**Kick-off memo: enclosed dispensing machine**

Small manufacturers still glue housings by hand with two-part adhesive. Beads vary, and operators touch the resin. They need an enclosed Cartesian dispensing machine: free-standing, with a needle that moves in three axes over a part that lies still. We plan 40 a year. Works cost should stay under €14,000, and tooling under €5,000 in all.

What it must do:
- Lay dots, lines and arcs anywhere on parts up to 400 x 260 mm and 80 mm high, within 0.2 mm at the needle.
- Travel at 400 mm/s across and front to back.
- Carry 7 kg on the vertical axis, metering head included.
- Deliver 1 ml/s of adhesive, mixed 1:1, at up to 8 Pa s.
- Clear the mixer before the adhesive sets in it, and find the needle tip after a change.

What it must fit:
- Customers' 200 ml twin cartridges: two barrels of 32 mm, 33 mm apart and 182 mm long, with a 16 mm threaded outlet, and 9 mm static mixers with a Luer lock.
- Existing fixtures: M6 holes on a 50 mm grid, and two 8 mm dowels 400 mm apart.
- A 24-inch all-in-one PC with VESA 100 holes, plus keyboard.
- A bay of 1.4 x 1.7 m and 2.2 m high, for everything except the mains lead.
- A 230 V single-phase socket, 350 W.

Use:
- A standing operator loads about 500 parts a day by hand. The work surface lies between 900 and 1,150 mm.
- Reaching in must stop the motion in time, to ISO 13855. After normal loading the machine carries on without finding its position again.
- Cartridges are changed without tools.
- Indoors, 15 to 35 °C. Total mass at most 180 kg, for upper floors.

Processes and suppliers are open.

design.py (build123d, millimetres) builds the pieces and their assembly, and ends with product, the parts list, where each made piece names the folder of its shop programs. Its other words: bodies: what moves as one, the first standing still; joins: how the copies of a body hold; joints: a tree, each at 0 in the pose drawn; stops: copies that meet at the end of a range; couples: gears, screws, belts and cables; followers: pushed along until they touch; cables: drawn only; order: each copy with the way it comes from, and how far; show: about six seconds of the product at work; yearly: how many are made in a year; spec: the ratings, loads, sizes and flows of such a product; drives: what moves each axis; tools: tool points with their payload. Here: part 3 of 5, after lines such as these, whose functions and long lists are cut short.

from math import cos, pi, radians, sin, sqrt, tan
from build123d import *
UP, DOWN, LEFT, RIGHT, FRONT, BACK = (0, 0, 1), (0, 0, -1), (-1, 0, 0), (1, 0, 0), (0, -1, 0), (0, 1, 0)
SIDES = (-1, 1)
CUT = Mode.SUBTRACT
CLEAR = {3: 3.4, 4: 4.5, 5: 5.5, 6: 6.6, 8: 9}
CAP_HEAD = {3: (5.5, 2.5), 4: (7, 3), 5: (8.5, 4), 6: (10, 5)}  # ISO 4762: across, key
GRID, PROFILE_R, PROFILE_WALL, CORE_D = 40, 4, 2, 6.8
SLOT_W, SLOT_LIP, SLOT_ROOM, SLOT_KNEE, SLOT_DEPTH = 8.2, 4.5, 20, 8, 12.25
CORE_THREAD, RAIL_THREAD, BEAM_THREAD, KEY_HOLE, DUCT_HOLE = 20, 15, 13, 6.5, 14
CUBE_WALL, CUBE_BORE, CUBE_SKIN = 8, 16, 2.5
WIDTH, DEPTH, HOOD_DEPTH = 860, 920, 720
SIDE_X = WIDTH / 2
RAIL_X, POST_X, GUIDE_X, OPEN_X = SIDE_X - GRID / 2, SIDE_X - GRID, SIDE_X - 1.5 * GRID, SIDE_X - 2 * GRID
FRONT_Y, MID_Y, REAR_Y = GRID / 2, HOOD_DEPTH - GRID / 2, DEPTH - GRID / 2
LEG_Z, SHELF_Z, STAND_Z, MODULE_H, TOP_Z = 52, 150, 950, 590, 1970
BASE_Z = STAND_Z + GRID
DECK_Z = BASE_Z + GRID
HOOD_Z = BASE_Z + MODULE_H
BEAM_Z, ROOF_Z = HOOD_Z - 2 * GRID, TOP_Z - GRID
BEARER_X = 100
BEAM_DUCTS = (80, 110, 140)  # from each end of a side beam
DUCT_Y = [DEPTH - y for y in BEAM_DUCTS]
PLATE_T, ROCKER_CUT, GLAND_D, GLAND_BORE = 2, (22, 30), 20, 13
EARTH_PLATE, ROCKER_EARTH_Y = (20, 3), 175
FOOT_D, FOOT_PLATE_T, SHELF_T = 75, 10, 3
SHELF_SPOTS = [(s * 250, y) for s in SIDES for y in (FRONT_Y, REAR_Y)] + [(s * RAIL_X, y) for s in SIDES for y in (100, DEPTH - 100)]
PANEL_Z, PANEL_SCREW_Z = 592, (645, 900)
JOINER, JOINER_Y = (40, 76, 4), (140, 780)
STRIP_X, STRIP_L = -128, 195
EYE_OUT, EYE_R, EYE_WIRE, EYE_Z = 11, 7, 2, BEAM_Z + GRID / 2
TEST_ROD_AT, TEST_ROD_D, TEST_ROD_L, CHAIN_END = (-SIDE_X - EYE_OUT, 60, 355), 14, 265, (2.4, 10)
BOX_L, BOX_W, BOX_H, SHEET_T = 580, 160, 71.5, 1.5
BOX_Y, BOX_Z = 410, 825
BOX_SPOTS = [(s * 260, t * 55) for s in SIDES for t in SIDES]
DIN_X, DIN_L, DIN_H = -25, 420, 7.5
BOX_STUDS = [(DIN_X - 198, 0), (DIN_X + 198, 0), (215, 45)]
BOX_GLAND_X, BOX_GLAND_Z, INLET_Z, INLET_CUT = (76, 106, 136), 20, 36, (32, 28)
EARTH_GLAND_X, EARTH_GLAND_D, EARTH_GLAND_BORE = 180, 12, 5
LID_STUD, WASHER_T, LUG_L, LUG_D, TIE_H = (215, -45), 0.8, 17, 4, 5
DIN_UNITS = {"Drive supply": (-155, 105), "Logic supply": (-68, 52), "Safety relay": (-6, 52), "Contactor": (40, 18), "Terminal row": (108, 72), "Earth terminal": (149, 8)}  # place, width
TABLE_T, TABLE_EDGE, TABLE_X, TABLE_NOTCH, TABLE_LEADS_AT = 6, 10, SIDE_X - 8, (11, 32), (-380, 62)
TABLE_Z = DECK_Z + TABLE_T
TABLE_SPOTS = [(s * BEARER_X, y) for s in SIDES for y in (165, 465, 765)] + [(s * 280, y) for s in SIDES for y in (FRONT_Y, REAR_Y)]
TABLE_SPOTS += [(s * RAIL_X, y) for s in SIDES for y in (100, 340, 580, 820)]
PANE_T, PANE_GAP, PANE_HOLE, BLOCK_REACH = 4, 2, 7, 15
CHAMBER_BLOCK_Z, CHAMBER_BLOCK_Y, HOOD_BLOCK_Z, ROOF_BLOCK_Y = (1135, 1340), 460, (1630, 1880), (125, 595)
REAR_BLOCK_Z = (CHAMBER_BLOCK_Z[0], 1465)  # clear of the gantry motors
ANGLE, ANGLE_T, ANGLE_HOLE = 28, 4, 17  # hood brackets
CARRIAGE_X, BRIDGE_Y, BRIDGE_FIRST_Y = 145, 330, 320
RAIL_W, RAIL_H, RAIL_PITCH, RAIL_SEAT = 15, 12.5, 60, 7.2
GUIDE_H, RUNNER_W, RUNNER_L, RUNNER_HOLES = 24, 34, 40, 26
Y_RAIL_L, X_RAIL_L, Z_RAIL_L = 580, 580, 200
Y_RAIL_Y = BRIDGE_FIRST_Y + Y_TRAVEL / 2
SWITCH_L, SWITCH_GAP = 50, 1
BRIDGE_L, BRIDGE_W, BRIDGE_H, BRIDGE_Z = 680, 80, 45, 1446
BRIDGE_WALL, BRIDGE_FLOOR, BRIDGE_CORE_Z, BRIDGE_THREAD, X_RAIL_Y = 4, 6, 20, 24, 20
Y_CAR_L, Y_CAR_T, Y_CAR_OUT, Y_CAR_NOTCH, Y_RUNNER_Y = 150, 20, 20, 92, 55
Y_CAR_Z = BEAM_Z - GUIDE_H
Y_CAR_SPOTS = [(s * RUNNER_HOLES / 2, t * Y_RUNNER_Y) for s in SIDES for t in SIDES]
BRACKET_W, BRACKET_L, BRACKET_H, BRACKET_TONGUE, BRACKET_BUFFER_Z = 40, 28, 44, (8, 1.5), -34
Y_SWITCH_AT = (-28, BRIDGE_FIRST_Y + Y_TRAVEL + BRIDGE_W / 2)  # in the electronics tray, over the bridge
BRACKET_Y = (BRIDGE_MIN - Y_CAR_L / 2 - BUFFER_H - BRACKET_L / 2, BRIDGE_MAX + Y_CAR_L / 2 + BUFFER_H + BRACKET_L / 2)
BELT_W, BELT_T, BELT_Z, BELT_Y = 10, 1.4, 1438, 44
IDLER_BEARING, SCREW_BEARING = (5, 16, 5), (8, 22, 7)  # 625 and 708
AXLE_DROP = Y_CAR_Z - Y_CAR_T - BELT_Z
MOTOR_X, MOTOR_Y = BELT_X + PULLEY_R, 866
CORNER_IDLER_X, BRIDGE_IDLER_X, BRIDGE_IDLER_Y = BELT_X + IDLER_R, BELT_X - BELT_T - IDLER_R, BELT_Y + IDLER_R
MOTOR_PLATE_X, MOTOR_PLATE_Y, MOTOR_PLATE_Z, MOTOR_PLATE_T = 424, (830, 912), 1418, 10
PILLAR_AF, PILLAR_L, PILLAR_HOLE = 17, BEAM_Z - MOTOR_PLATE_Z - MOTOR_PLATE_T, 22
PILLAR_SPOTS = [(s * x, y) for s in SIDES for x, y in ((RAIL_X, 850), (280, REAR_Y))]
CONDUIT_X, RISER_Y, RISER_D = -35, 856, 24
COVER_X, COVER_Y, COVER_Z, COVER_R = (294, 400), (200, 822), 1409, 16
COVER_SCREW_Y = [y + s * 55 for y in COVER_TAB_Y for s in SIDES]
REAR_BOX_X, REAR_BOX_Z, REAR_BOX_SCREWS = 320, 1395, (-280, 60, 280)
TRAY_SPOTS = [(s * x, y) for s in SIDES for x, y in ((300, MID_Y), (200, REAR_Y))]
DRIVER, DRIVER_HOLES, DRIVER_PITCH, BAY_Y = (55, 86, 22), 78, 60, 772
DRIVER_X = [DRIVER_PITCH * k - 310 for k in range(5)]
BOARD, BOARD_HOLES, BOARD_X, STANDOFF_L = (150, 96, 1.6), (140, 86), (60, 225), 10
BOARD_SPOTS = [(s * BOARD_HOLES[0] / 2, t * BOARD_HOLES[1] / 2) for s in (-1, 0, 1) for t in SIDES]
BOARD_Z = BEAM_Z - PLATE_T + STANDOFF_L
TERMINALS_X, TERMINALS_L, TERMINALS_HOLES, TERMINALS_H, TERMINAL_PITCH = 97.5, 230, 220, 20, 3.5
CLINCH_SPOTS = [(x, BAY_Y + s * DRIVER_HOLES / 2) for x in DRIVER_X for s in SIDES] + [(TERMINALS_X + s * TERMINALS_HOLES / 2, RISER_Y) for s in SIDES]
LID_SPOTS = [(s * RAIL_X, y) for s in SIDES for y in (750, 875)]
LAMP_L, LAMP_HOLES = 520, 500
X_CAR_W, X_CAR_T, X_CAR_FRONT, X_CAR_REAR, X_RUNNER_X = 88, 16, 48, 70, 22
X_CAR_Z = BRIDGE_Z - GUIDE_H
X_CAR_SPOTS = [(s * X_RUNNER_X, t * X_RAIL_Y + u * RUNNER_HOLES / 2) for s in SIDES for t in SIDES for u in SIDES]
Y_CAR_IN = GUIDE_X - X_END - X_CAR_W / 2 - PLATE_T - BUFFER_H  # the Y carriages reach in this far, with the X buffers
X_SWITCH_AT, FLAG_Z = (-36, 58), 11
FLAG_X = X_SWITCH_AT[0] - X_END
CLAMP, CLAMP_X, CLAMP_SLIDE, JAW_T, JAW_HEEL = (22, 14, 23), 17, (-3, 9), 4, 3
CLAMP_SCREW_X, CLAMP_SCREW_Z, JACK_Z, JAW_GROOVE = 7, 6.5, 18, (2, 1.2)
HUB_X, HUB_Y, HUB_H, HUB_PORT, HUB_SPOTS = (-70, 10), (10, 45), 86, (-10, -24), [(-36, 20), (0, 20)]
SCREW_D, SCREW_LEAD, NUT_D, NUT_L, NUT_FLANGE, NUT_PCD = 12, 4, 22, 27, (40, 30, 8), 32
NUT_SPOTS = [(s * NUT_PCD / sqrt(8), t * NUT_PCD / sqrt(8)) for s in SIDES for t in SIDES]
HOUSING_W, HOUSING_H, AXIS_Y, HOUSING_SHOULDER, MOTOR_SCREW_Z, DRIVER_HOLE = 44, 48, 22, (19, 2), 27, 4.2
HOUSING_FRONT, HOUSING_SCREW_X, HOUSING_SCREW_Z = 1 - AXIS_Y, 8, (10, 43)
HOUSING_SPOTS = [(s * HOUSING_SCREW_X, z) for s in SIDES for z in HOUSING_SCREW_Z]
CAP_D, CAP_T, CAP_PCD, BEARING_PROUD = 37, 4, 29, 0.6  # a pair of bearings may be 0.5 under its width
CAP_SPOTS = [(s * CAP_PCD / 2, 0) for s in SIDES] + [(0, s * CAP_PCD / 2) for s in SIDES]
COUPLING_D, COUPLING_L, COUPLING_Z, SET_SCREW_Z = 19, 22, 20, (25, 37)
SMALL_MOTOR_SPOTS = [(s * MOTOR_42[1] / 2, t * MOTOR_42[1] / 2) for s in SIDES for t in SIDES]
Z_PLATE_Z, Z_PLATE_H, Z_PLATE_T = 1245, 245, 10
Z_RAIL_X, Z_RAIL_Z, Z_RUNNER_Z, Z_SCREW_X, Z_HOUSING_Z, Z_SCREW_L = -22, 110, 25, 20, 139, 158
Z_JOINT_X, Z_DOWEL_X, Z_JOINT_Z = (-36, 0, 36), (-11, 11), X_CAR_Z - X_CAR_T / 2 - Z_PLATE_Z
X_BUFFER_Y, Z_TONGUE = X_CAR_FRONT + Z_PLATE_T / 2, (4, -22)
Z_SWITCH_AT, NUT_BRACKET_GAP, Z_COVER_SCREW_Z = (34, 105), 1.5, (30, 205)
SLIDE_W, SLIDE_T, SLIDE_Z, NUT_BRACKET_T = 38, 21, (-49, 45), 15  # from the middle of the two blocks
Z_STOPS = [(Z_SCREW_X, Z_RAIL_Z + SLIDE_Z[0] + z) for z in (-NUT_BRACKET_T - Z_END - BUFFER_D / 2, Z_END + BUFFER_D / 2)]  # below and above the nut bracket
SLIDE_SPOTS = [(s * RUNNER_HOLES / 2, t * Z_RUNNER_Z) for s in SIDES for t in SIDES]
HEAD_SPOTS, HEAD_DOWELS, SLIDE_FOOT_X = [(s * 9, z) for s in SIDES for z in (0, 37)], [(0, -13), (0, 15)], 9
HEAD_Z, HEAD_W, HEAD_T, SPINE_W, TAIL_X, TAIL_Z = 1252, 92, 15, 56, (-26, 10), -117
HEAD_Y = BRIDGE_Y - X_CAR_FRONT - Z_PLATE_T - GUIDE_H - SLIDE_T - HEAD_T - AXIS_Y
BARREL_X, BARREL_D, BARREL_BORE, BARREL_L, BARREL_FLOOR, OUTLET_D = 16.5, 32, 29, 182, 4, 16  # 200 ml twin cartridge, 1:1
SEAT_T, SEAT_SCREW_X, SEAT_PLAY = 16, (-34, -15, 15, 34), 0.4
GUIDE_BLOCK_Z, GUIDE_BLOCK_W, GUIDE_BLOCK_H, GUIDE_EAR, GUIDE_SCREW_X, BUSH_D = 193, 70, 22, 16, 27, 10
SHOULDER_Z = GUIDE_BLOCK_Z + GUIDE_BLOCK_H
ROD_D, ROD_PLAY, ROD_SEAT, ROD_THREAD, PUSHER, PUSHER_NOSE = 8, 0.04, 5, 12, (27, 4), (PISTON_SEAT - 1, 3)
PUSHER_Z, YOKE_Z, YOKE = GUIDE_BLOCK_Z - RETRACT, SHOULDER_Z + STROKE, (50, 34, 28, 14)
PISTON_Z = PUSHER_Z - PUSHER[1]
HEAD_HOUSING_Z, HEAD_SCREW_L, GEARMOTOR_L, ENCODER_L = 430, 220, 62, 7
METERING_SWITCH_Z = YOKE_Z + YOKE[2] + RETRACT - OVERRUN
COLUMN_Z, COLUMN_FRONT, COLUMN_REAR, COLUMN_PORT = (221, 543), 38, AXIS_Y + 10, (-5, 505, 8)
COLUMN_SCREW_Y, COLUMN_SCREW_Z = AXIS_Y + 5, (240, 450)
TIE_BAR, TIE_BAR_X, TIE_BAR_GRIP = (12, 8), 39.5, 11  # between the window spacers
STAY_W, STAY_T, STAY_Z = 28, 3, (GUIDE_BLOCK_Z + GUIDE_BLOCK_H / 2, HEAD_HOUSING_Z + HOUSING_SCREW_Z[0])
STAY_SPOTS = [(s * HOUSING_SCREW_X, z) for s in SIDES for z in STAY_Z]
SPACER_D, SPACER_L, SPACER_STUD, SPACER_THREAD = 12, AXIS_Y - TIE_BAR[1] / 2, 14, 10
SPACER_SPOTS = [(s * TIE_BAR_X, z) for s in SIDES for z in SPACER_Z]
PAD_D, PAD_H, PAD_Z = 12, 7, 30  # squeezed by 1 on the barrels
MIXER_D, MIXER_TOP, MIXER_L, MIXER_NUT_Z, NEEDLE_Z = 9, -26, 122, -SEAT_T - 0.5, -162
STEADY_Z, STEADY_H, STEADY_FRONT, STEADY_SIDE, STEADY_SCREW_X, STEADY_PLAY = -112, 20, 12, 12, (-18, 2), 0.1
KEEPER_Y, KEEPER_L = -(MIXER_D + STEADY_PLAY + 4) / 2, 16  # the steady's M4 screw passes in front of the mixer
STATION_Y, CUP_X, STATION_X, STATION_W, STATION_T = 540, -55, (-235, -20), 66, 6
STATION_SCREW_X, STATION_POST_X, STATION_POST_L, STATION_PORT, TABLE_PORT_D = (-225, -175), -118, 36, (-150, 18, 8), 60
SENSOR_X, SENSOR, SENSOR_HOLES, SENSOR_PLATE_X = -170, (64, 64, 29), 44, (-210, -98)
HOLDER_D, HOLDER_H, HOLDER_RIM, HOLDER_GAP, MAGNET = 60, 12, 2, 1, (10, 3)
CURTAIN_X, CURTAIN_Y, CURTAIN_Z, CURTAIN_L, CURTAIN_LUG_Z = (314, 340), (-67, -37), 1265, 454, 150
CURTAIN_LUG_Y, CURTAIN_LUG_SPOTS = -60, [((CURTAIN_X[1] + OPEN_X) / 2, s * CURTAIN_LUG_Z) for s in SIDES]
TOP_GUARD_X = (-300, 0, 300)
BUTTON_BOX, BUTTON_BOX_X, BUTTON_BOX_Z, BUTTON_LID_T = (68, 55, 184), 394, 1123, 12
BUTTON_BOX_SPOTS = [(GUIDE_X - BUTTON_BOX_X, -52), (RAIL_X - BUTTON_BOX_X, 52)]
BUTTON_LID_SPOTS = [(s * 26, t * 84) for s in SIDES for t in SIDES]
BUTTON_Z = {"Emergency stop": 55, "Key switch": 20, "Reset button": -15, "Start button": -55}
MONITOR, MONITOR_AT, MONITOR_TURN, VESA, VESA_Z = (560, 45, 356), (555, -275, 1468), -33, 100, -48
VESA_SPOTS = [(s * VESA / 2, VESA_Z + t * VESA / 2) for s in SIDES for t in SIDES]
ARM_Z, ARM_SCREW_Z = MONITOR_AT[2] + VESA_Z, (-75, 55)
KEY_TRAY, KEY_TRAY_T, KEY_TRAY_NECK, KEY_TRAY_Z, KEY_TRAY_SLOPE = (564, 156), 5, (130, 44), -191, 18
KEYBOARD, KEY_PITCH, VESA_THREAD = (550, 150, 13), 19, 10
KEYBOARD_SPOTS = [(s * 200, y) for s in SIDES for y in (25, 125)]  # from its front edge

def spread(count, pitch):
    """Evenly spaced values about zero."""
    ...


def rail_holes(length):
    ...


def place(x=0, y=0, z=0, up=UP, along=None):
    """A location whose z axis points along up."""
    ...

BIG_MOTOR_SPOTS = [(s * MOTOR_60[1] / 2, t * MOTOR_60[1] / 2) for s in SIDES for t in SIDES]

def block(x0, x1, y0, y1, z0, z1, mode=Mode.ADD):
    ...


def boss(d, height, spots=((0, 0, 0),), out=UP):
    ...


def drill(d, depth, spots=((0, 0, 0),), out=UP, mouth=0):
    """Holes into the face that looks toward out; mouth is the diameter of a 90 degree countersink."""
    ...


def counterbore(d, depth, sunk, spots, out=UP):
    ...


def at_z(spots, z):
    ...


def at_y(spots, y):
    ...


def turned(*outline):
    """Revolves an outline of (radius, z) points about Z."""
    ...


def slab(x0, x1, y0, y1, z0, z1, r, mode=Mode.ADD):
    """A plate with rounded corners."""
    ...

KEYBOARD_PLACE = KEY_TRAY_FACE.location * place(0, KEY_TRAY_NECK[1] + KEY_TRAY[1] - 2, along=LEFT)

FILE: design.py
def make_needle_sensor():
    """Two laser barriers that cross over its middle."""
    w, d, h = SENSOR
    with BuildPart() as sensor:
        slab(-w / 2, w / 2, -d / 2, d / 2, 0, 8, 3)
        with PolarLocations(w / 2 - 7, 4):
            Box(14, 14, h, align=(Align.CENTER, Align.CENTER, Align.MIN))
        drill(16, 8, out=DOWN)
        drill(CLEAR[4], 8, [(s * SENSOR_HOLES / 2, s * SENSOR_HOLES / 2, 8) for s in SIDES])
    return sensor.part


def make_curtain_bar():
    """The right bar with its two brackets; turned over, it is the left one."""
    with BuildPart() as bar:
        slab(*CURTAIN_X, *CURTAIN_Y, -CURTAIN_L / 2, CURTAIN_L / 2, 3)
        block(CURTAIN_X[0], CURTAIN_X[0] + 7, *CURTAIN_Y, 8 - CURTAIN_L / 2, CURTAIN_L / 2 - 8, CUT)
        for s in SIDES:
            block(CURTAIN_X[1], OPEN_X, CURTAIN_LUG_Y, FRONT_Y + 10, s * CURTAIN_LUG_Z - 30, s * CURTAIN_LUG_Z + 30)
        drill(CLEAR[5], OPEN_X - CURTAIN_X[1], [(OPEN_X, FRONT_Y, s * CURTAIN_LUG_Z) for s in SIDES], RIGHT)
        drill(4, 10, at_y(CURTAIN_LUG_SPOTS, CURTAIN_LUG_Y), FRONT)
    return bar.part


def make_curtain_screen():
    with BuildPart() as screen:
        slab(*CURTAIN_X, *CURTAIN_Y, 8 - CURTAIN_L / 2, CURTAIN_L / 2 - 8, 3)
        block(CURTAIN_X[0] + 7, CURTAIN_X[1], *CURTAIN_Y, -CURTAIN_L, CURTAIN_L, CUT)
    return screen.part


def button_shell(z0, z1, floor):
    """Walls and corner posts of the button box, hollow between the two heights of floor."""
    w, _, h = BUTTON_BOX
    slab(-w / 2, w / 2, -h / 2, h / 2, z0, z1, 4)
    slab(2.5 - w / 2, w / 2 - 2.5, 2.5 - h / 2, h / 2 - 2.5, *floor, 2, CUT)
    boss(12, z1 - z0, at_z(BUTTON_LID_SPOTS, z0))


def make_button_box():
    top = BUTTON_BOX[1] - BUTTON_LID_T
    with BuildPart() as box:
        button_shell(0, top, (3, top))
        drill(4, 12, at_z(BUTTON_LID_SPOTS, top))
        drill(CLEAR[5], 3, at_z(BUTTON_BOX_SPOTS, 3))
        drill(DUCT_HOLE + 4, 3, [(POST_X - BUTTON_BOX_X, 0, 3)])
    return box.part


def make_button_lid():
    with BuildPart() as lid:
        button_shell(-BUTTON_LID_T, 0, (-BUTTON_LID_T, -3))
        counterbore(4, BUTTON_LID_T, 4, at_z(BUTTON_LID_SPOTS, 0))
        drill(22.3, 3, [(0, z, 0) for z in BUTTON_Z.values()])
    return lid.part


def make_button(head, height, key=False):
    """For a 22 mm hole, with its contact block; a head wider than the collar is a mushroom."""
    r = head / 2
    with BuildPart() as button:
        turned((0, -42), (10.5, -42), (10.5, -12), (11, -12), (11, 0), (14.5, 0), (14.5, 6), (min(r, 10), 6), (min(r, 10), max(height - 10, 6.5)),
               (r + 0.5, max(height - 9, 7)), (r + 0.5, height - 3), (0.7 * r, height - 0.7), (0, height))
        if key:
            block(-1, 1, -9, 9, height - 3, height + 14)
    return button.part


def make_panel_pc():
    """Origin at the middle of its face; VESA 100 at the back."""
    w, d, h = MONITOR
    with BuildPart() as pc:
        with BuildSketch(Plane.XZ):
            RectangleRounded(w, h, 5)
        extrude(amount=-16)
        with BuildSketch(Plane.XZ.offset(-16)):
            RectangleRounded(w - 60, h - 40, 20)
        with BuildSketch(Plane.XZ.offset(-d)):
            with Locations((0, VESA_Z / 2)):
                RectangleRounded(w - 200, h - 140, 20)
        loft()
        block(6 - w / 2, w / 2 - 6, 0, 1.5, 24 - h / 2, h / 2 - 14, CUT)
        drill(4, VESA_THREAD, at_y(VESA_SPOTS, d), BACK)
    return pc.part


def make_pc_screen():
    w, _, h = MONITOR
    with BuildPart() as screen:
        block(6 - w / 2, w / 2 - 6, 0.5, 1.5, 24 - h / 2, h / 2 - 14)
    return screen.part


MONITOR_PLACE = Pos(*MONITOR_AT) * Rot(0, 0, MONITOR_TURN)


def make_monitor_arm():
    """Wall plate, arm and VESA plate, with its swivels locked; origin on the post's slot."""
    plate = Pos(-GUIDE_X, 0, -ARM_Z) * MONITOR_PLACE * Pos(0, MONITOR[1] + KEY_TRAY_T, VESA_Z)
    near, far = Vector(0, -26), (plate * Pos(0, 28)).position
    with BuildPart() as arm:
        block(-16, 16, -10, 0, ARM_SCREW_Z[0] - 20, ARM_SCREW_Z[1] + 19)
        block(-10, 10, -26, -10, -35, 35)
        boss(32, 80, [(p.X, p.Y, -40) for p in (near, far)])
        with BuildSketch():
            SlotCenterPoint(((near.X + far.X) / 2, (near.Y + far.Y) / 2), (far.X, far.Y), 26)
        extrude(amount=20, both=True)
        with Locations(plate):
            Box(VESA + 20, 3, VESA + 20, align=(Align.CENTER, Align.MIN, Align.CENTER))
            Box(24, 28, 50, align=(Align.CENTER, Align.MIN, Align.CENTER))
        with Locations(*[plate * place(x, 0, z - VESA_Z, BACK) for x, z in VESA_SPOTS]):
            Hole(CLEAR[4] / 2, 3)
        drill(CLEAR[6], 10, [(0, 0, z) for z in ARM_SCREW_Z], BACK)
    return arm.part


def make_keyboard():
    """With a touch pad at the right; origin under the middle of its front edge."""
    w, d, h = KEYBOARD
    with BuildPart() as keyboard:
        slab(-w / 2, w / 2, 0, d, 0, h, 5)
        with Locations(*[(x - 55, y + d / 2, h) for x in spread(20, KEY_PITCH) for y in spread(6, KEY_PITCH)]):
            Box(KEY_PITCH - 3, KEY_PITCH - 3, 3, align=(Align.CENTER, Align.CENTER, Align.MIN))
        slab(w / 2 - 110, w / 2 - 15, 25, d - 25, h - 1, h, 3, CUT)
        drill(4, 9, at_z(KEYBOARD_SPOTS, 0), DOWN)
    return keyboard.part


# ---------------------------------------------------------------- where every copy lies

AT = {}  # piece: the places of its copies
SCREWS = {}  # piece: standard, thread, length
SEATS = {}  # screw: where it enters a slot, over its hammer nut
CAP, BUTTON, SUNK, SET = "ISO4762", "ISO7380", "ISO10642", "ISO4026"


def screw(name, standard, d, length, places):
    SCREWS[name], AT[name] = (standard, d, length), places


def slot_screw(name, standard, d, length, grip, seats):
    """Screws that hold something so thick on a slot, each with its hammer nut."""
    screw(name, standard, d, length, [seat * Pos(0, 0, grip) for seat in seats])
    SEATS[name] = seats
    AT.setdefault(f"Hammer nut M{d}", []).extend(seats)


def core_screw(name, ends):
    """Screws in a profile's end whose heads lie behind the lips of the next profile's slot."""
    screw(name, BUTTON, 8, 20, [end * Pos(0, 0, SLOT_LIP) for end in ends])


def on(base, spots, out=UP):
    return [base * place(*spot, up=out) for spot in spots]


def corner(s, y, z, sz):
    """A corner cube whose capped faces look outward."""
    sy = -1 if y == FRONT_Y else 1
    return place(s * RAIL_X, y, z, (0, 0, sz), (s, 0, 0) if s * sy * sz > 0 else (0, sy, 0))


def pane_block(x, y, z, out, toward):
    return place(x, y, z, out, tuple(Vector(toward).cross(Vector(out))))


ENDS, HOOD_ENDS = (FRONT_Y, REAR_Y), (FRONT_Y, MID_Y)
LOW_Z, UPPER_Z, BASE_MID_Z, BEAM_MID_Z, ROOF_MID_Z = SHELF_Z - GRID / 2, STAND_Z + GRID / 2, BASE_Z + GRID / 2, BEAM_Z + GRID, ROOF_Z + GRID / 2
FORE_AND_AFT = ((GRID, FRONT), (DEPTH - GRID, BACK))

# Frame
AT["Leg"] = [place(s * POST_X, y, LEG_Z, along=(s, 0, 0)) for s in SIDES for y in ENDS]
AT["Shelf rail"] = [place(-OPEN_X, y, LOW_Z, RIGHT) for y in ENDS]
AT["Side rail"] = [place(s * x, GRID, z, BACK) for x, z in ((RAIL_X, LOW_Z), (RAIL_X, UPPER_Z), (RAIL_X, BASE_MID_Z), (BEARER_X, BASE_MID_Z)) for s in SIDES]
AT["Cross rail"] = [place(-POST_X, y, z, RIGHT) for z, ends in ((UPPER_Z, ENDS), (ROOF_MID_Z, HOOD_ENDS)) for y in ends]
AT["Base rail"] = [place(-POST_X, y, BASE_MID_Z, RIGHT) for y in ENDS]
AT["Front post"] = [place(s * POST_X, FRONT_Y, DECK_Z, along=(s, 0, 0)) for s in SIDES]
AT["Rear post"] = [place(s * RAIL_X, REAR_Y, DECK_Z) for s in SIDES]
AT["Side beam"] = [place(-POST_X, DEPTH, BEAM_MID_Z, FRONT, RIGHT), place(POST_X, 0, BEAM_MID_Z, BACK, LEFT)]
AT["Header"] = [place(-OPEN_X, y, BEAM_MID_Z, RIGHT, UP) for y in (FRONT_Y, MID_Y, REAR_Y)]
AT["Hood post"] = [place(s * POST_X, y, HOOD_Z) for s in SIDES for y in HOOD_ENDS]
AT["Hood rail"] = [place(s * RAIL_X, GRID, ROOF_MID_Z, BACK) for s in SIDES]
AT["Corner cube"] = AT["Corner cap"] = [corner(s, y, z, sz) for z, sz, ends in ((UPPER_Z, 1, ENDS), (BASE_MID_Z, -1, ENDS), (ROOF_MID_Z, 1, HOOD_ENDS)) for s in SIDES for y in ends]
screw("Corner screw", BUTTON, 8, 20, [cube * place(*(v * (CUBE_WALL - GRID / 2) for v in out), out) for cube in AT["Corner cube"] for out in (RIGHT, BACK, UP)])
core_screw("Shelf rail screw", [place(s * OPEN_X, y, LOW_Z, (s, 0, 0)) for y in ENDS for s in SIDES] + [place(s * RAIL_X, y, LOW_Z, out) for s in SIDES for y, out in FORE_AND_AFT])
core_screw("Leg screw", [place(s * GUIDE_X, y, STAND_Z) for s in SIDES for y in ENDS])
core_screw("Bearer screw", [place(s * BEARER_X, y, BASE_MID_Z, out) for s in SIDES for y, out in FORE_AND_AFT])
core_screw("Post foot screw", [place(s * GUIDE_X, FRONT_Y, DECK_Z, DOWN) for s in SIDES])
core_screw("Post head screw", [place(s * x, y, BEAM_Z) for s in SIDES for x, y in ((GUIDE_X, FRONT_Y), (RAIL_X, FRONT_Y), (RAIL_X, REAR_Y))])
core_screw("Header screw", [place(s * OPEN_X, y, BEAM_MID_Z + z, (s, 0, 0)) for y in (FRONT_Y, MID_Y, REAR_Y) for s in SIDES for z in spread(2, GRID)])
core_screw("Hood post screw", [place(s * GUIDE_X, y, ROOF_Z) for s in SIDES for y in HOOD_ENDS])
AT["Fascia"] = [place(0, 0, BEAM_MID_Z, FRONT)]
AT["Switch plate"] = [place(-POST_X, 0, BEAM_MID_Z, FRONT)]
AT["Main switch"] = [AT["Switch plate"][0] * Pos(0, 0, PLATE_T)]
AT["Gland plate"] = [place(POST_X, 0, BEAM_MID_Z, FRONT)] + [place(s * POST_X, DEPTH, BEAM_MID_Z, BACK) for s in SIDES]
screw("End plate screw", BUTTON, 8, 12, [plate * Pos(x, y, PLATE_T) for plate in AT["Switch plate"] + AT["Gland plate"] for x in spread(2, GRID) for y in spread(2, GRID)])
AT["Joining plate"] = [place(s * POST_X, y, BASE_Z, (-s, 0, 0)) for s in SIDES for y in JOINER_Y]
slot_screw("Joining screw", BUTTON, 6, 12, JOINER[2], [plate * Pos(0, y) for plate in AT["Joining plate"] for y in spread(2, GRID)])
AT["Hood bracket"] = [place(s * RAIL_X, y, HOOD_Z, along=way) for s in SIDES for y, way in ((GRID, RIGHT), (HOOD_DEPTH - GRID, LEFT))]
slot_screw("Hood foot screw", BUTTON, 6, 12, ANGLE_T, [bracket * place(0, ANGLE_HOLE, 0, UP, BACK) for bracket in AT["Hood bracket"]])
slot_screw("Hood bracket screw", BUTTON, 6, 12, ANGLE_T, [bracket * place(0, 0, ANGLE_HOLE, BACK, UP) for bracket in AT["Hood bracket"]])

# Stand
AT["Foot plate"] = [Pos(s * POST_X, y, LEG_Z - FOOT_PLATE_T) for s in SIDES for y in ENDS]
AT["Levelling foot"] = [Pos(s * POST_X, y) for s in SIDES for y in ENDS]
AT["Foot nut"] = [plate * place(up=DOWN, along=BACK) for plate in AT["Foot plate"]]
screw("Foot plate screw", SUNK, 8, 25, [plate * place(x, up=DOWN) for plate in AT["Foot plate"] for x in spread(2, GRID)])
AT["Shelf"] = [Pos(0, 0, SHELF_Z)]
slot_screw("Shelf screw", BUTTON, 5, 12, SHELF_T, [place(x, y, SHELF_Z, along=RIGHT if y in ENDS else BACK) for x, y in SHELF_SPOTS])
AT["Stand panel"] = [place(OPEN_X - PLATE_T, BOX_Y, BOX_Z, RIGHT)]
slot_screw("Panel screw", BUTTON, 5, 12, PLATE_T, [place(OPEN_X, y, z, LEFT, UP) for y in ENDS for z in PANEL_SCREW_Z])
STRIP = place(STRIP_X, GRID, UPPER_Z, BACK, LEFT)
AT["Socket strip"] = [STRIP]
slot_screw("Strip screw", BUTTON, 5, 12, 2, [STRIP * Pos(s * (STRIP_L / 2 + 11), 0) for s in SIDES])
AT["Test rod"], AT["Test rod chain"] = [Pos(*TEST_ROD_AT)], [Pos(*TEST_ROD_AT) * Pos(0, 0, TEST_ROD_L)]
SEATS["Eye screw"] = AT["Eye screw"] = [place(-SIDE_X, TEST_ROD_AT[1] + EYE_R, EYE_Z, LEFT)]
AT["Hammer nut M6"] += SEATS["Eye screw"]

# Power box
BOX = place(OPEN_X, BOX_Y, BOX_Z, RIGHT)
AT["Power box"], AT["Power box lid"] = [BOX], [BOX * Pos(0, 0, BOX_H)]
AT["Box spacer"] = on(BOX, at_z(BOX_SPOTS, SHEET_T))
screw("Box screw", BUTTON, 4, 12, on(BOX, at_z(BOX_SPOTS, -PLATE_T), DOWN))
screw("Box lid screw", BUTTON, 4, 10, on(BOX, at_z(BOX_SPOTS, BOX_H + SHEET_T)))
EARTHS = AT["Earth stud"] = [BOX * Pos(*BOX_STUDS[2]), BOX * place(*LID_STUD, BOX_H + SHEET_T, DOWN)]
AT["Box stud"], AT["Stud nut"] = (on(BOX, at_z(BOX_STUDS[:2], z)) for z in (0, SHEET_T + 1))
AT["Earth lock washer"] = [stud * Pos(0, 0, SHEET_T) for stud in EARTHS]
AT["Earth lug"] = [EARTHS[n] * Pos(0, 0, SHEET_T + k * WASHER_T) * Rot(0, 0, turn) for n, k, turn in ((0, 1, 0), (0, 2, -90), (1, 1, -90))]
AT["Earth nut"] = [stud * Pos(0, 0, SHEET_T + k * WASHER_T) for stud, k in zip(EARTHS, (3, 2))]
AT["Mounting rail"] = [BOX * Pos(DIN_X, 0, SHEET_T)]
for unit, (x, width) in DIN_UNITS.items():
    AT[unit] = [BOX * Pos(x + k * (width + 1), 0, SHEET_T + DIN_H) for k in range(2 if unit in ("Contactor", "Earth terminal") else 1)]
AT["Mains inlet"] = AT["Mains plug"] = [BOX * place(BOX_L / 2, 0, INLET_Z, RIGHT)]

# Earth of the stand, and of the left side beam from the harness and from the rocker's lead; each plate bears on both lips of its slot and cuts through the anodising
AT["Earthing plate"] = [place(RAIL_X, DEPTH - GRID, 760, FRONT)] + [place(-OPEN_X, y, HOOD_Z - GRID / 2, RIGHT) for y in (868, ROCKER_EARTH_Y)]
AT["Frame lock washer"], AT["Frame earth lug"] = ([plate * Pos(0, 0, EARTH_PLATE[1] + z) for plate in AT["Earthing plate"]] for z in (0, WASHER_T))
slot_screw("Frame earth screw", BUTTON, 6, 16, EARTH_PLATE[1] + 2 * WASHER_T, [plate * Rot(0, 0, turn) for plate, turn in zip(AT["Earthing plate"], (90, 0, 0))])

# Table, purge station and needle sensor
AT["Table"] = [Pos(0, 0, DECK_Z)]
slot_screw("Table screw", SUNK, 5, 16, TABLE_T, [place(x, y, DECK_Z, along=RIGHT if y in ENDS else BACK) for x, y in TABLE_SPOTS])
STATION = Pos(CUP_X, STATION_Y, TABLE_Z)
HOLDER = STATION * Pos(0, 0, STATION_T + HOLDER_GAP)
CUP = HOLDER * Pos(0, 0, HOLDER_H - HOLDER_RIM)
STATION_POST = Pos(STATION_POST_X, STATION_Y, TABLE_Z + STATION_T)
NEEDLE_SENSOR = Pos(SENSOR_X, STATION_Y, TABLE_Z + 2 * STATION_T + STATION_POST_L)
AT["Station plate"] = AT["Purge motor"] = AT["Purge motor shaft"] = [STATION]
AT["Cup holder"], AT["Purge cup"], AT["Cup magnet"] = [HOLDER], [CUP], [CUP * Pos(0, 0, -MAGNET[1])]
AT["Sensor post"], AT["Sensor plate"], AT["Needle sensor"] = [STATION_POST], [STATION_POST * Pos(0, 0, STATION_POST_L)], [NEEDLE_SENSOR]
screw("Station screw", CAP, 6, 12, [Pos(x, STATION_Y, TABLE_Z + STATION_T) for x in STATION_SCREW_X])
screw("Purge motor screw", SUNK, 3, 10, on(STATION, at_z(SMALL_MOTOR_SPOTS, STATION_T)))
screw("Cup keeper screw", SUNK, 4, 10, [CUP * place(up=DOWN)])
screw("Holder set screw", SET, 3, 8, on(HOLDER, [(0, -10, 3.5)], FRONT))
screw("Sensor post screw", SUNK, 8, 16, on(STATION_POST, [(0, 0, -STATION_T)], DOWN))
screw("Sensor plate screw", BUTTON, 8, 16, on(STATION_POST, [(0, 0, STATION_POST_L + STATION_T)]))
screw("Sensor screw", CAP, 4, 12, on(NEEDLE_SENSOR, [(s * SENSOR_HOLES / 2, s * SENSOR_HOLES / 2, 8) for s in SIDES]))

# Panes
AT["Side pane"] = [place(s * (SIDE_X - PANE_T), DEPTH / 2, DECK_Z, (s, 0, 0), (0, s, 0)) for s in SIDES]
AT["Rear pane"] = [place(0, DEPTH - PANE_T, DECK_Z, BACK, LEFT)]
AT["Hood side pane"] = [place(s * (SIDE_X - PANE_T), HOOD_DEPTH / 2, HOOD_Z, (s, 0, 0), (0, s, 0)) for s in SIDES]
AT["Hood end pane"] = [place(0, PANE_T, HOOD_Z, FRONT), place(0, HOOD_DEPTH - PANE_T, HOOD_Z, BACK, LEFT)]
AT["Roof pane"] = [Pos(0, 0, TOP_Z - PANE_T)]
CHAMBER_BLOCKS = [
    *[pane_block(s * RAIL_X, y, z, out, (s, 0, 0)) for s in SIDES for y, out in ((GRID, BACK), (DEPTH - GRID, FRONT)) for z in CHAMBER_BLOCK_Z],
    *[pane_block(s * RAIL_X, CHAMBER_BLOCK_Y, z, out, (s, 0, 0)) for s in SIDES for z, out in ((DECK_Z, UP), (BEAM_Z, DOWN))],
    *[pane_block(s * POST_X, REAR_Y, z, (-s, 0, 0), BACK) for s in SIDES for z in REAR_BLOCK_Z],
    pane_block(0, REAR_Y, DECK_Z, UP, BACK),
]
HOOD_BLOCKS = [
    *[pane_block(s * RAIL_X, y, z, out, (s, 0, 0)) for s in SIDES for y, out in ((GRID, BACK), (HOOD_DEPTH - GRID, FRONT)) for z in HOOD_BLOCK_Z],
    *[pane_block(s * OPEN_X, y, z, (-s, 0, 0), toward) for s in SIDES for y, toward in ((FRONT_Y, FRONT), (MID_Y, BACK)) for z in HOOD_BLOCK_Z],
    *[pane_block(s * POST_X, y, ROOF_MID_Z, (-s, 0, 0), UP) for s in SIDES for y in ROOF_BLOCK_Y],
    *[pane_block(0, y, ROOF_MID_Z, out, UP) for y, out in ((GRID, BACK), (HOOD_DEPTH - GRID, FRONT))],
]
AT["Pane block"] = CHAMBER_BLOCKS + HOOD_BLOCKS
DECK_BLOCKS = [k for k, spot in enumerate(CHAMBER_BLOCKS, 1) if spot.position.Z < TABLE_Z]  # these go in before the table
screw("Pane screw", BUTTON, 5, 12, [b * place(0, GRID / 2, BLOCK_REACH, BACK) for b in AT["Pane block"]])

# Y axis and the belt's fixed end
AT["Y rail"] = [place(s * GUIDE_X, Y_RAIL_Y, BEAM_Z, DOWN, BACK) for s in SIDES]
AT["Slot bar"] = [rail * Pos(0, 0, -SLOT_LIP) for rail in AT["Y rail"]]
AT["Y block"] = [place(s * GUIDE_X, BRIDGE_Y + t * Y_RUNNER_Y, BEAM_Z, DOWN, BACK) for s in SIDES for t in SIDES]
screw("Y rail screw", CAP, 4, 16, [rail * Pos(x, 0, RAIL_SEAT) for rail in AT["Y rail"] for x in rail_holes(Y_RAIL_L)])
AT["End bracket"] = [place(s * GUIDE_X, y, BEAM_Z, along=way) for y, way in zip(BRACKET_Y, (RIGHT, LEFT)) for s in SIDES]
slot_screw("End bracket screw", CAP, 6, 55, BRACKET_H, [bracket * place(up=DOWN, along=BACK) for bracket in AT["End bracket"]])
MOTOR_PLATE = Pos(0, MOTOR_PLATE_Y[0], MOTOR_PLATE_Z)
AT["Motor plate"], AT["Pillar"] = [MOTOR_PLATE], [Pos(x, y, BEAM_Z - PILLAR_L) for x, y in PILLAR_SPOTS]
SEATS["Pillar"] = [place(x, y, BEAM_Z, DOWN, RIGHT if y == REAR_Y else BACK) for x, y in PILLAR_SPOTS]
AT["Hammer nut M6"] += SEATS["Pillar"]
screw("Pillar screw", CAP, 6, 20, [place(x, y, MOTOR_PLATE_Z, DOWN) for x, y in PILLAR_SPOTS])
AT["Gantry motor"] = AT["Gantry motor shaft"] = [Pos(s * MOTOR_X, MOTOR_Y, MOTOR_PLATE_Z) for s in SIDES]
AT["Pulley"] = [Pos(s * MOTOR_X, MOTOR_Y, BELT_Z) for s in SIDES]
screw("Gantry motor screw", CAP, 4, 16, [p for motor in AT["Gantry motor"] for p in on(motor, at_z(BIG_MOTOR_SPOTS, MOTOR_PLATE_T))])
screw("Pulley set screw", SET, 3, 5, [pulley * place(0, -8.5, -BELT_W / 2 - 5.5, FRONT) for pulley in AT["Pulley"]])
AT["Belt side length"] = [Pos(0, 0, BELT_Z) * Rot(0, turn, 0) for turn in (180, 0)]
AT["Belt front length"] = AT["Belt left end"] = AT["Belt right end"] = [Pos(0, 0, BELT_Z)]
AT["Guide cover left"], AT["Guide cover right"] = ([Pos(s * COVER_X[1], COVER_Y[0], COVER_Z)] for s in SIDES)

slot_screw("Guide cover screw", BUTTON, 5, 12, SHEET_T, [place(s * RAIL_X, y, BEAM_Z, DOWN, BACK) for s in SIDES for y in COVER_SCREW_Y])
AT["Rear box"] = [Pos(0, MOTOR_PLATE_Y[0], REAR_BOX_Z)]
screw("Rear box screw", BUTTON, 4, 8, on(MOTOR_PLATE, [(x, -SHEET_T, MOTOR_PLATE_T / 2) for x in REAR_BOX_SCREWS], FRONT))

# Bridge and idlers
BRIDGE = Pos(0, BRIDGE_Y, BRIDGE_Z)
AT["Bridge"] = [BRIDGE * place(up=RIGHT)]
AT["Y carriage"] = [place(s * GUIDE_X, BRIDGE_Y, Y_CAR_Z, along=(s, 0, 0)) for s in SIDES]
screw("Y carriage screw", CAP, 4, 20, [p for car in AT["Y carriage"] for p in on(car, at_z(Y_CAR_SPOTS, 6 - Y_CAR_T), DOWN)])
screw("Bridge screw", BUTTON, 8, 70, [car * place(Y_CAR_OUT, t * X_RAIL_Y, -Y_CAR_T / 2, RIGHT) for car in AT["Y carriage"] for t in SIDES])
AT["X rail"] = on(BRIDGE, [(0, t * X_RAIL_Y, 0) for t in SIDES], DOWN)
AT["X block"] = on(BRIDGE, [(CARRIAGE_X + s * X_RUNNER_X, t * X_RAIL_Y, 0) for s in SIDES for t in SIDES], DOWN)
screw("X rail screw", CAP, 4, 16, [rail * Pos(x, 0, RAIL_SEAT) for rail in AT["X rail"] for x in rail_holes(X_RAIL_L)])
AT["Flag nut"] = on(BRIDGE, [(FLAG_X, BRIDGE_W / 2, FLAG_Z)], BACK)
screw("Flag screw", CAP, 5, 25, [AT["Flag nut"][0] * Pos(0, 0, X_SWITCH_AT[1] - BRIDGE_W / 2 - 2.5)])
AT["Idler"] = [Pos(s * CORNER_IDLER_X, BRACKET_Y[0], BELT_Z) for s in SIDES] + [Pos(s * BRIDGE_IDLER_X, BRIDGE_Y + t * BRIDGE_IDLER_Y, BELT_Z) for s in SIDES for t in SIDES]
AT["Idler axle"] = [idler * Pos(0, 0, AXLE_DROP) for idler in AT["Idler"]]
AT["Idler clip"] = [idler * Pos(0, 0, -IDLER_BEARING[2] - 0.7) for idler in AT["Idler"]]
AT["Idler inner ring"] = AT["Idler outer ring"] = [idler * Pos(0, 0, z) for idler in AT["Idler"] for z in (0, -IDLER_BEARING[2])]

# X carriage
CARRIAGE = Pos(CARRIAGE_X, BRIDGE_Y, X_CAR_Z)
AT["X carriage"], AT["Plug box"] = [CARRIAGE], [CARRIAGE * Pos(0, 0, -X_CAR_T)]
screw("X carriage screw", CAP, 4, 16, on(CARRIAGE, at_z(X_CAR_SPOTS, 6 - X_CAR_T), DOWN))
screw("Plug box screw", CAP, 4, 16, on(CARRIAGE, at_z(HUB_SPOTS, -X_CAR_T - 8), DOWN))
AT["Belt clamp"] = AT["Belt jaw"] = on(CARRIAGE, [(s * CLAMP_X, BELT_Y, 0) for s in SIDES])
screw("Clamp screw", CAP, 5, 25, [clamp * place(0, CLAMP[1] / 2, -X_CAR_T, DOWN) for clamp in AT["Belt clamp"]])
screw("Jaw screw", CAP, 3, 20, [clamp * place(s * CLAMP_SCREW_X, CLAMP[1], CLAMP_SCREW_Z, BACK) for clamp in AT["Belt clamp"] for s in SIDES])
screw("Tension screw", CAP, 4, 70, on(AT["Belt clamp"][1], [(CLAMP[0] / 2, CLAMP[1] / 2 - 1, JACK_Z)], RIGHT))
AT["Tension nut"] = on(AT["Belt clamp"][0], [(-CLAMP[0] / 2, CLAMP[1] / 2 - 1, JACK_Z)], LEFT)

# Z unit
Z_PLATE = Pos(CARRIAGE_X, BRIDGE_Y - X_CAR_FRONT, Z_PLATE_Z)
Z_RAIL = Z_PLATE * place(Z_RAIL_X, -Z_PLATE_T, Z_RAIL_Z, FRONT, UP)
Z_DRIVE = Z_PLATE * Pos(Z_SCREW_X, -Z_PLATE_T - AXIS_Y, Z_HOUSING_Z)
SLIDE = Z_PLATE * Pos(Z_RAIL_X, -Z_PLATE_T - GUIDE_H, Z_RAIL_Z)
Z_NUT = Z_DRIVE * Pos(0, 0, Z_RAIL_Z + SLIDE_Z[0] - NUT_BRACKET_T - Z_HOUSING_Z)
AT["Z plate"], AT["Z rail"], AT["Z slide"], AT["Z ball screw"] = [Z_PLATE], [Z_RAIL], [SLIDE], [Z_DRIVE]
AT["Z block"] = [Z_RAIL * Pos(s * Z_RUNNER_Z, 0) for s in SIDES]
AT["Nut bracket"] = AT["Z ball nut"] = [Z_NUT]
AT["Z plate dowel"] = on(Z_PLATE, [(x, 6, Z_JOINT_Z) for x in Z_DOWEL_X], FRONT)
AT["Z cover"] = on(Z_PLATE, [(-X_CAR_W / 2 - PLATE_T, 0, 0), (X_CAR_W / 2, 0, 0)], RIGHT)
screw("Z plate screw", CAP, 5, 16, on(Z_PLATE, [(x, 5.5 - Z_PLATE_T, Z_JOINT_Z) for x in Z_JOINT_X], FRONT))
screw("Z rail screw", CAP, 4, 16, [Z_RAIL * Pos(x, 0, RAIL_SEAT) for x in rail_holes(Z_RAIL_L)])
screw("Z slide screw", CAP, 4, 20, on(SLIDE, at_y(SLIDE_SPOTS, 7 - SLIDE_T), FRONT))
screw("Nut bracket screw", CAP, 5, 25, on(SLIDE, [(s * SLIDE_FOOT_X, -SLIDE_T / 2, SLIDE_Z[0] - NUT_BRACKET_T) for s in SIDES], DOWN))
screw("Z nut screw", CAP, 4, 20, on(Z_NUT, at_z(NUT_SPOTS, -NUT_FLANGE[2]), DOWN))
screw("Z cover screw", BUTTON, 4, 8, [Z_PLATE * place(s * (X_CAR_W / 2 + PLATE_T), -Z_PLATE_T / 2, z, (s, 0, 0)) for s in SIDES for z in Z_COVER_SCREW_Z])

# Metering head
HEAD = Pos(CARRIAGE_X, HEAD_Y, HEAD_Z)
HEAD_DRIVE, YOKE_TOP = HEAD * Pos(0, 0, HEAD_HOUSING_Z), HEAD * Pos(0, 0, YOKE_Z + YOKE[2])
BARRELS, HEAD_REAR = [(s * BARREL_X, 0) for s in SIDES], AXIS_Y + HEAD_T
AT["Head plate"] = AT["Cartridge seat"] = AT["Cartridge"] = [HEAD]
AT["Head dowel"] = on(SLIDE, at_y(HEAD_DOWELS, 6 - SLIDE_T), FRONT)
AT["Guide block"], AT["Rod bush"] = [HEAD * Pos(0, 0, GUIDE_BLOCK_Z)], on(HEAD, at_z(BARRELS, SHOULDER_Z - 20))
AT["Yoke"], AT["Metering ball nut"], AT["Metering ball screw"] = [HEAD * Pos(0, 0, YOKE_Z)], [YOKE_TOP * place(up=DOWN)], [HEAD_DRIVE]
AT["Push rod"] = AT["Pusher"] = on(HEAD, at_z(BARRELS, PUSHER_Z))
AT["Piston"] = on(HEAD, at_z(BARRELS, PISTON_Z))
AT["Mixer"], AT["Mixer nut"], AT["Needle"], AT["Mixer steady"], AT["Head cover"] = ([HEAD * Pos(0, 0, z)] for z in (MIXER_TOP, MIXER_NUT_Z, NEEDLE_Z, STEADY_Z, COLUMN_Z[0]))
AT["Tie bar"], AT["Front stay"] = on(HEAD, [(s * TIE_BAR_X, 0, 0) for s in SIDES]), on(HEAD, [(0, HOUSING_FRONT, 0)], FRONT)
AT["Window spacer"] = on(HEAD, at_y(SPACER_SPOTS, AXIS_Y) + at_y(SPACER_SPOTS, SPACER_L - AXIS_Y), FRONT)
AT["Window pad"] = on(HEAD, [(x, -AXIS_Y, PAD_Z) for x, _ in BARRELS], FRONT)
AT["Mixer pinch screw"] = on(HEAD, [(STEADY_SIDE, KEEPER_Y, STEADY_Z + STEADY_H / 2)], RIGHT)
AT["Cartridge window"] = on(HEAD, [(0, -AXIS_Y, 0)], FRONT)
AT["Thumb screw"] = on(HEAD, at_y(SPACER_SPOTS, -AXIS_Y - PANE_T), FRONT)
screw("Head screw", CAP, 5, 20, on(SLIDE, at_y(HEAD_SPOTS, 5.5 - SLIDE_T - HEAD_T), FRONT))
screw("Seat screw", CAP, 5, 20, on(HEAD, [(x, HEAD_REAR - 5.5, -SEAT_T / 2) for x in SEAT_SCREW_X], BACK))
screw("Guide block screw", CAP, 5, 20, on(HEAD, [(s * GUIDE_SCREW_X, HEAD_REAR - 5.5, GUIDE_BLOCK_Z + GUIDE_BLOCK_H / 2) for s in SIDES], BACK))
screw("Steady screw", CAP, 4, 16, on(HEAD, [(x, HEAD_REAR - 5, STEADY_Z + STEADY_H / 2) for x in STEADY_SCREW_X], BACK))
screw("Tie bar screw", CAP, 4, 20, [bar * end for bar in AT["Tie bar"] for end in (place(0, 0, -TIE_BAR_GRIP, DOWN), Pos(0, 0, GUIDE_BLOCK_Z + TIE_BAR_GRIP))])
screw("Stay screw", CAP, 4, 10, on(AT["Front stay"][0], at_z(STAY_SPOTS, STAY_T)))
screw("Rod screw", CAP, 4, 20, on(YOKE_TOP, at_z(BARRELS, -11)))
screw("Pusher screw", SUNK, 4, 16, on(HEAD, at_z(BARRELS, PUSHER_Z - PUSHER[1] - PUSHER_NOSE[1]), DOWN))
screw("Yoke screw", CAP, 4, 16, on(YOKE_TOP, at_z(NUT_SPOTS, NUT_FLANGE[2])))
screw("Head cover screw", BUTTON, 4, 8, [HEAD * place(s * (SPINE_W / 2 + SHEET_T), COLUMN_SCREW_Y, z, (s, 0, 0)) for s in SIDES for z in COLUMN_SCREW_Z])

# Stops and home switches, in the order Y, X, Z, metering; a switch's z points from its tip to its lead.
# The X buffers meet the Z covers where the Z plate's edge backs them, and the Z stop pins meet the nut bracket, so no guide block is struck.
# The bridge, the flag screw, the nut bracket and the yoke pass across the tips, so an overrun can't strike a switch; each gap is set by the thread.
AT["Buffer"] = [bracket * place(0, BRACKET_L / 2, BRACKET_BUFFER_Z, BACK) for bracket in AT["End bracket"]]
AT["Buffer"] += [car * place(-Y_CAR_IN, -s * X_BUFFER_Y, -Y_CAR_T / 2, LEFT) for s, car in zip(SIDES, AT["Y carriage"])]
AT["Stop pin"] = on(Z_PLATE, at_y(Z_STOPS, -Z_PLATE_T), FRONT)
AT["Switch nut"] = [
    Pos(*Y_SWITCH_AT, BEAM_Z),
    CARRIAGE * place(*X_SWITCH_AT, -X_CAR_T, DOWN),
    Z_PLATE * place(Z_SWITCH_AT[0], 0, Z_SWITCH_AT[1], BACK),
    HEAD * place(0, HEAD_REAR, METERING_SWITCH_Z, BACK),
    place(*Y_SWITCH_AT, BEAM_Z - PLATE_T, DOWN),
]
TO_TARGET = (BEAM_Z - BRIDGE_Z - BRIDGE_H, X_CAR_T + GUIDE_H + FLAG_Z - CAP_HEAD[5][0] / 2, Z_PLATE_T + NUT_BRACKET_GAP, HEAD_REAR - YOKE[1] / 2)
AT["Home switch"] = [nut * Pos(0, 0, SWITCH_GAP - reach) for nut, reach in zip(AT["Switch nut"], TO_TARGET)]

# The two screw drives: Z first, then metering
DRIVES = AT["Drive housing"] = [Z_DRIVE, HEAD_DRIVE]
AT["Bearing cap"], AT["Lock nut"], AT["Coupling"] = ([drive * Pos(0, 0, z) for drive in DRIVES] for z in (-CAP_T, 2 * SCREW_BEARING[2], COUPLING_Z))
AT["Screw inner ring"] = AT["Screw outer ring"] = [drive * Pos(0, 0, z) for drive in DRIVES for z in (SCREW_BEARING[2], 0)]
AT["Z motor"] = AT["Z motor shaft"] = [Z_DRIVE * place(0, 0, HOUSING_H, DOWN, LEFT)]
AT["Metering motor"] = AT["Metering motor shaft"] = [HEAD_DRIVE * place(0, 0, HOUSING_H, DOWN, LEFT)]
screw("Drive motor screw", CAP, 3, 25, [p for drive in DRIVES for p in on(drive, at_z(SMALL_MOTOR_SPOTS, MOTOR_SCREW_Z), DOWN)])
screw("Bearing cap screw", CAP, 3, 12, [p for drive in DRIVES for p in on(drive, at_z(CAP_SPOTS, -CAP_T), DOWN)])
screw("Housing screw", CAP, 4, 16, [p for drive in DRIVES for p in on(drive, at_y(HOUSING_SPOTS, AXIS_Y + Z_PLATE_T), BACK)])
screw("Coupling set screw", SET, 3, 6, [drive * place(0, -6 - flat, z, FRONT) for drive in DRIVES for z, flat in zip(SET_SCREW_Z, (2.5, 2))])

# Electronics bay
AT["Electronics tray"], AT["Bay lid"] = [Pos(0, 0, BEAM_Z - PLATE_T)], [Pos(0, 0, HOOD_Z)]
slot_screw("Tray screw", BUTTON, 5, 12, PLATE_T, [place(x, y, BEAM_Z, DOWN) for x, y in TRAY_SPOTS])
slot_screw("Bay lid screw", BUTTON, 5, 12, PLATE_T, [place(x, y, HOOD_Z, along=BACK) for x, y in LID_SPOTS])
AT["Stepper driver"] = [Pos(x, BAY_Y, BEAM_Z) for x in DRIVER_X]
AT["Terminal strip"] = [Pos(TERMINALS_X, RISER_Y, BEAM_Z)]
AT["Controller board"], AT["Interface card"] = ([Pos(x, BAY_Y, BOARD_Z)] for x in BOARD_X)
AT["Standoff"] = [Pos(bx + x, BAY_Y + y, BEAM_Z - PLATE_T) for bx in BOARD_X for x, y in BOARD_SPOTS]
screw("Board screw", BUTTON, 3, 6, [standoff * Pos(0, 0, STANDOFF_L + BOARD[2]) for standoff in AT["Standoff"]])
AT["Clinch nut"] = [place(x, y, BEAM_Z - PLATE_T, DOWN) for x, y in CLINCH_SPOTS]
screw("Driver screw", CAP, 3, 8, [Pos(x, y, BEAM_Z + 3) for x, y in CLINCH_SPOTS])
AT["Lamp"] = [place(0, GRID, BEAM_Z + GRID / 2, BACK)]
slot_screw("Lamp screw", BUTTON, 5, 12, 2, [AT["Lamp"][0] * Pos(s * LAMP_HOLES / 2, 0) for s in SIDES])

# The end plates take the PC's USB socket in front, the mains gland at the left rear and the harness socket at the right rear.
# One more gland is under the rear box and three are under the power box; the one that takes two cables has a sealing insert with a hole for each.
USB_AT, MAINS_AT, HARNESS_AT = (plate * Pos(0, 0, PLATE_T) for plate in AT["Gland plate"])
AT["USB socket"] = AT["USB plug"] = [USB_AT]
AT["Harness socket"] = AT["Harness plug"] = [HARNESS_AT]
AT["Gland"] = [MAINS_AT, place(CONDUIT_X, RISER_Y, REAR_BOX_Z, DOWN)] + [BOX * place(x, -BOX_W / 2, BOX_GLAND_Z, FRONT) for x in BOX_GLAND_X]
AT["Gland nut"] = [plate * place(up=DOWN) for plate in AT["Gland plate"]] + [gland * place(0, 0, -SHEET_T, DOWN) for gland in AT["Gland"][1:]]
AT["Earth gland"] = [BOX * place(EARTH_GLAND_X, -BOX_W / 2, BOX_GLAND_Z, FRONT)]
AT["Earth gland nut"] = [AT["Earth gland"][0] * place(0, 0, -SHEET_T, DOWN)]

# Light curtain, button box and PC station
AT["Curtain bar"] = AT["Curtain screen"] = [Pos(0, 0, CURTAIN_Z) * Rot(0, turn, 0) for turn in (180, 0)]
AT["Side guard"], AT["Top guard"] = [place(s * CURTAIN_X[1], 0, CURTAIN_Z, (-s, 0, 0)) for s in SIDES], [Pos(0, 0, BEAM_Z - PLATE_T)]
slot_screw("Top guard screw", BUTTON, 5, 12, PLATE_T, [place(x, FRONT_Y, BEAM_Z, DOWN) for x in TOP_GUARD_X])
slot_screw("Curtain screw", CAP, 5, 20, OPEN_X - CURTAIN_X[1] + PLATE_T, [place(s * OPEN_X, FRONT_Y, CURTAIN_Z + t * CURTAIN_LUG_Z, (-s, 0, 0), UP) for s in SIDES for t in SIDES])
screw("Curtain clamp screw", BUTTON, 4, 8, [p for bar in AT["Curtain bar"] for p in on(bar, at_y(CURTAIN_LUG_SPOTS, CURTAIN_LUG_Y), FRONT)])
BUTTONS = place(BUTTON_BOX_X, 0, BUTTON_BOX_Z, FRONT)
BUTTON_LID = BUTTONS * Pos(0, 0, BUTTON_BOX[1])
AT["Button box"], AT["Button box lid"] = [BUTTONS], [BUTTON_LID]
AT.update({name: [BUTTON_LID * Pos(0, z)] for name, z in BUTTON_Z.items()})
AT["Button nut"] = on(BUTTON_LID, [(0, z, -3) for z in BUTTON_Z.values()], DOWN)
slot_screw("Button box screw", CAP, 5, 12, 3, [BUTTONS * place(x, y, along=BACK) for x, y in BUTTON_BOX_SPOTS])
screw("Button lid screw", CAP, 4, 16, on(BUTTON_LID, at_z(BUTTON_LID_SPOTS, -4)))
AT["Monitor arm"] = [Pos(GUIDE_X, 0, ARM_Z)]
slot_screw("Arm screw", CAP, 6, 20, 10, [place(GUIDE_X, 0, ARM_Z + z, FRONT, UP) for z in ARM_SCREW_Z])
AT["Panel PC"] = AT["PC screen"] = AT["Keyboard tray"] = [MONITOR_PLACE]
AT["Keyboard"] = [MONITOR_PLACE * KEYBOARD_PLACE]
screw("Keyboard screw", BUTTON, 4, 12, on(AT["Keyboard"][0], at_z(KEYBOARD_SPOTS, -KEY_TRAY_T), DOWN))
screw("VESA screw", CAP, 4, 16, on(MONITOR_PLACE, at_y(VESA_SPOTS, MONITOR[1] + KEY_TRAY_T + 3), BACK))

# Holders to which the cables on the frame are tied
AT["Cable holder"] = [
    *[place(s * RAIL_X, DEPTH, z, BACK, UP) for s in SIDES for z in (1130, 1350)],
    *[place(x, DEPTH, 850, BACK, UP) for x in (GUIDE_X, RAIL_X)],
    *[place(s * 250, DEPTH, UPPER_Z, BACK) for s in SIDES],
    *[place(SIDE_X, FRONT_Y, z, RIGHT, UP) for z in (780, 1100, 1330)],
    *[place(s * BEARER_X, y, BASE_Z, DOWN, BACK) for s, y in ((1, 250), (1, 650), (-1, 320))],
]
TIED_TO = ["Rear post-1"] * 2 + ["Rear post-2"] * 2 + ["Leg-4"] * 2 + ["Cross rail-2"] * 2 + ["Leg-3"] + ["Front post-2"] * 2 + ["Side rail-8"] * 2 + ["Side rail-7"]

# Bushes, wherever a cable passes a thin wall
BUSHES = {  # piece: hole, wall
    "Duct bush": (DUCT_HOLE, PROFILE_WALL),
    "Riser bush": (RISER_D, PLATE_T),
    "Table bush": (DUCT_HOLE, TABLE_T),
    "Station bush": (STATION_PORT[2], STATION_T),
    "Head bush": (COLUMN_PORT[2], SHEET_T),
}
AT["Duct bush"] = [place(s * OPEN_X, y, BEAM_MID_Z, (-s, 0, 0)) for s, ducts in ((-1, (*BEAM_DUCTS, *DUCT_Y[1:])), (1, (BEAM_DUCTS[0], *DUCT_Y[::2]))) for y in ducts]
AT["Duct bush"] += [place(-POST_X, GRID, BUTTON_BOX_Z, BACK), place(POST_X, 0, BUTTON_BOX_Z, FRONT)] + [Pos(s * POST_X, FRONT_Y, BEAM_Z + PROFILE_WALL) for s in SIDES]
AT["Table bush"] = [Pos(*TABLE_LEADS_AT, TABLE_Z)]
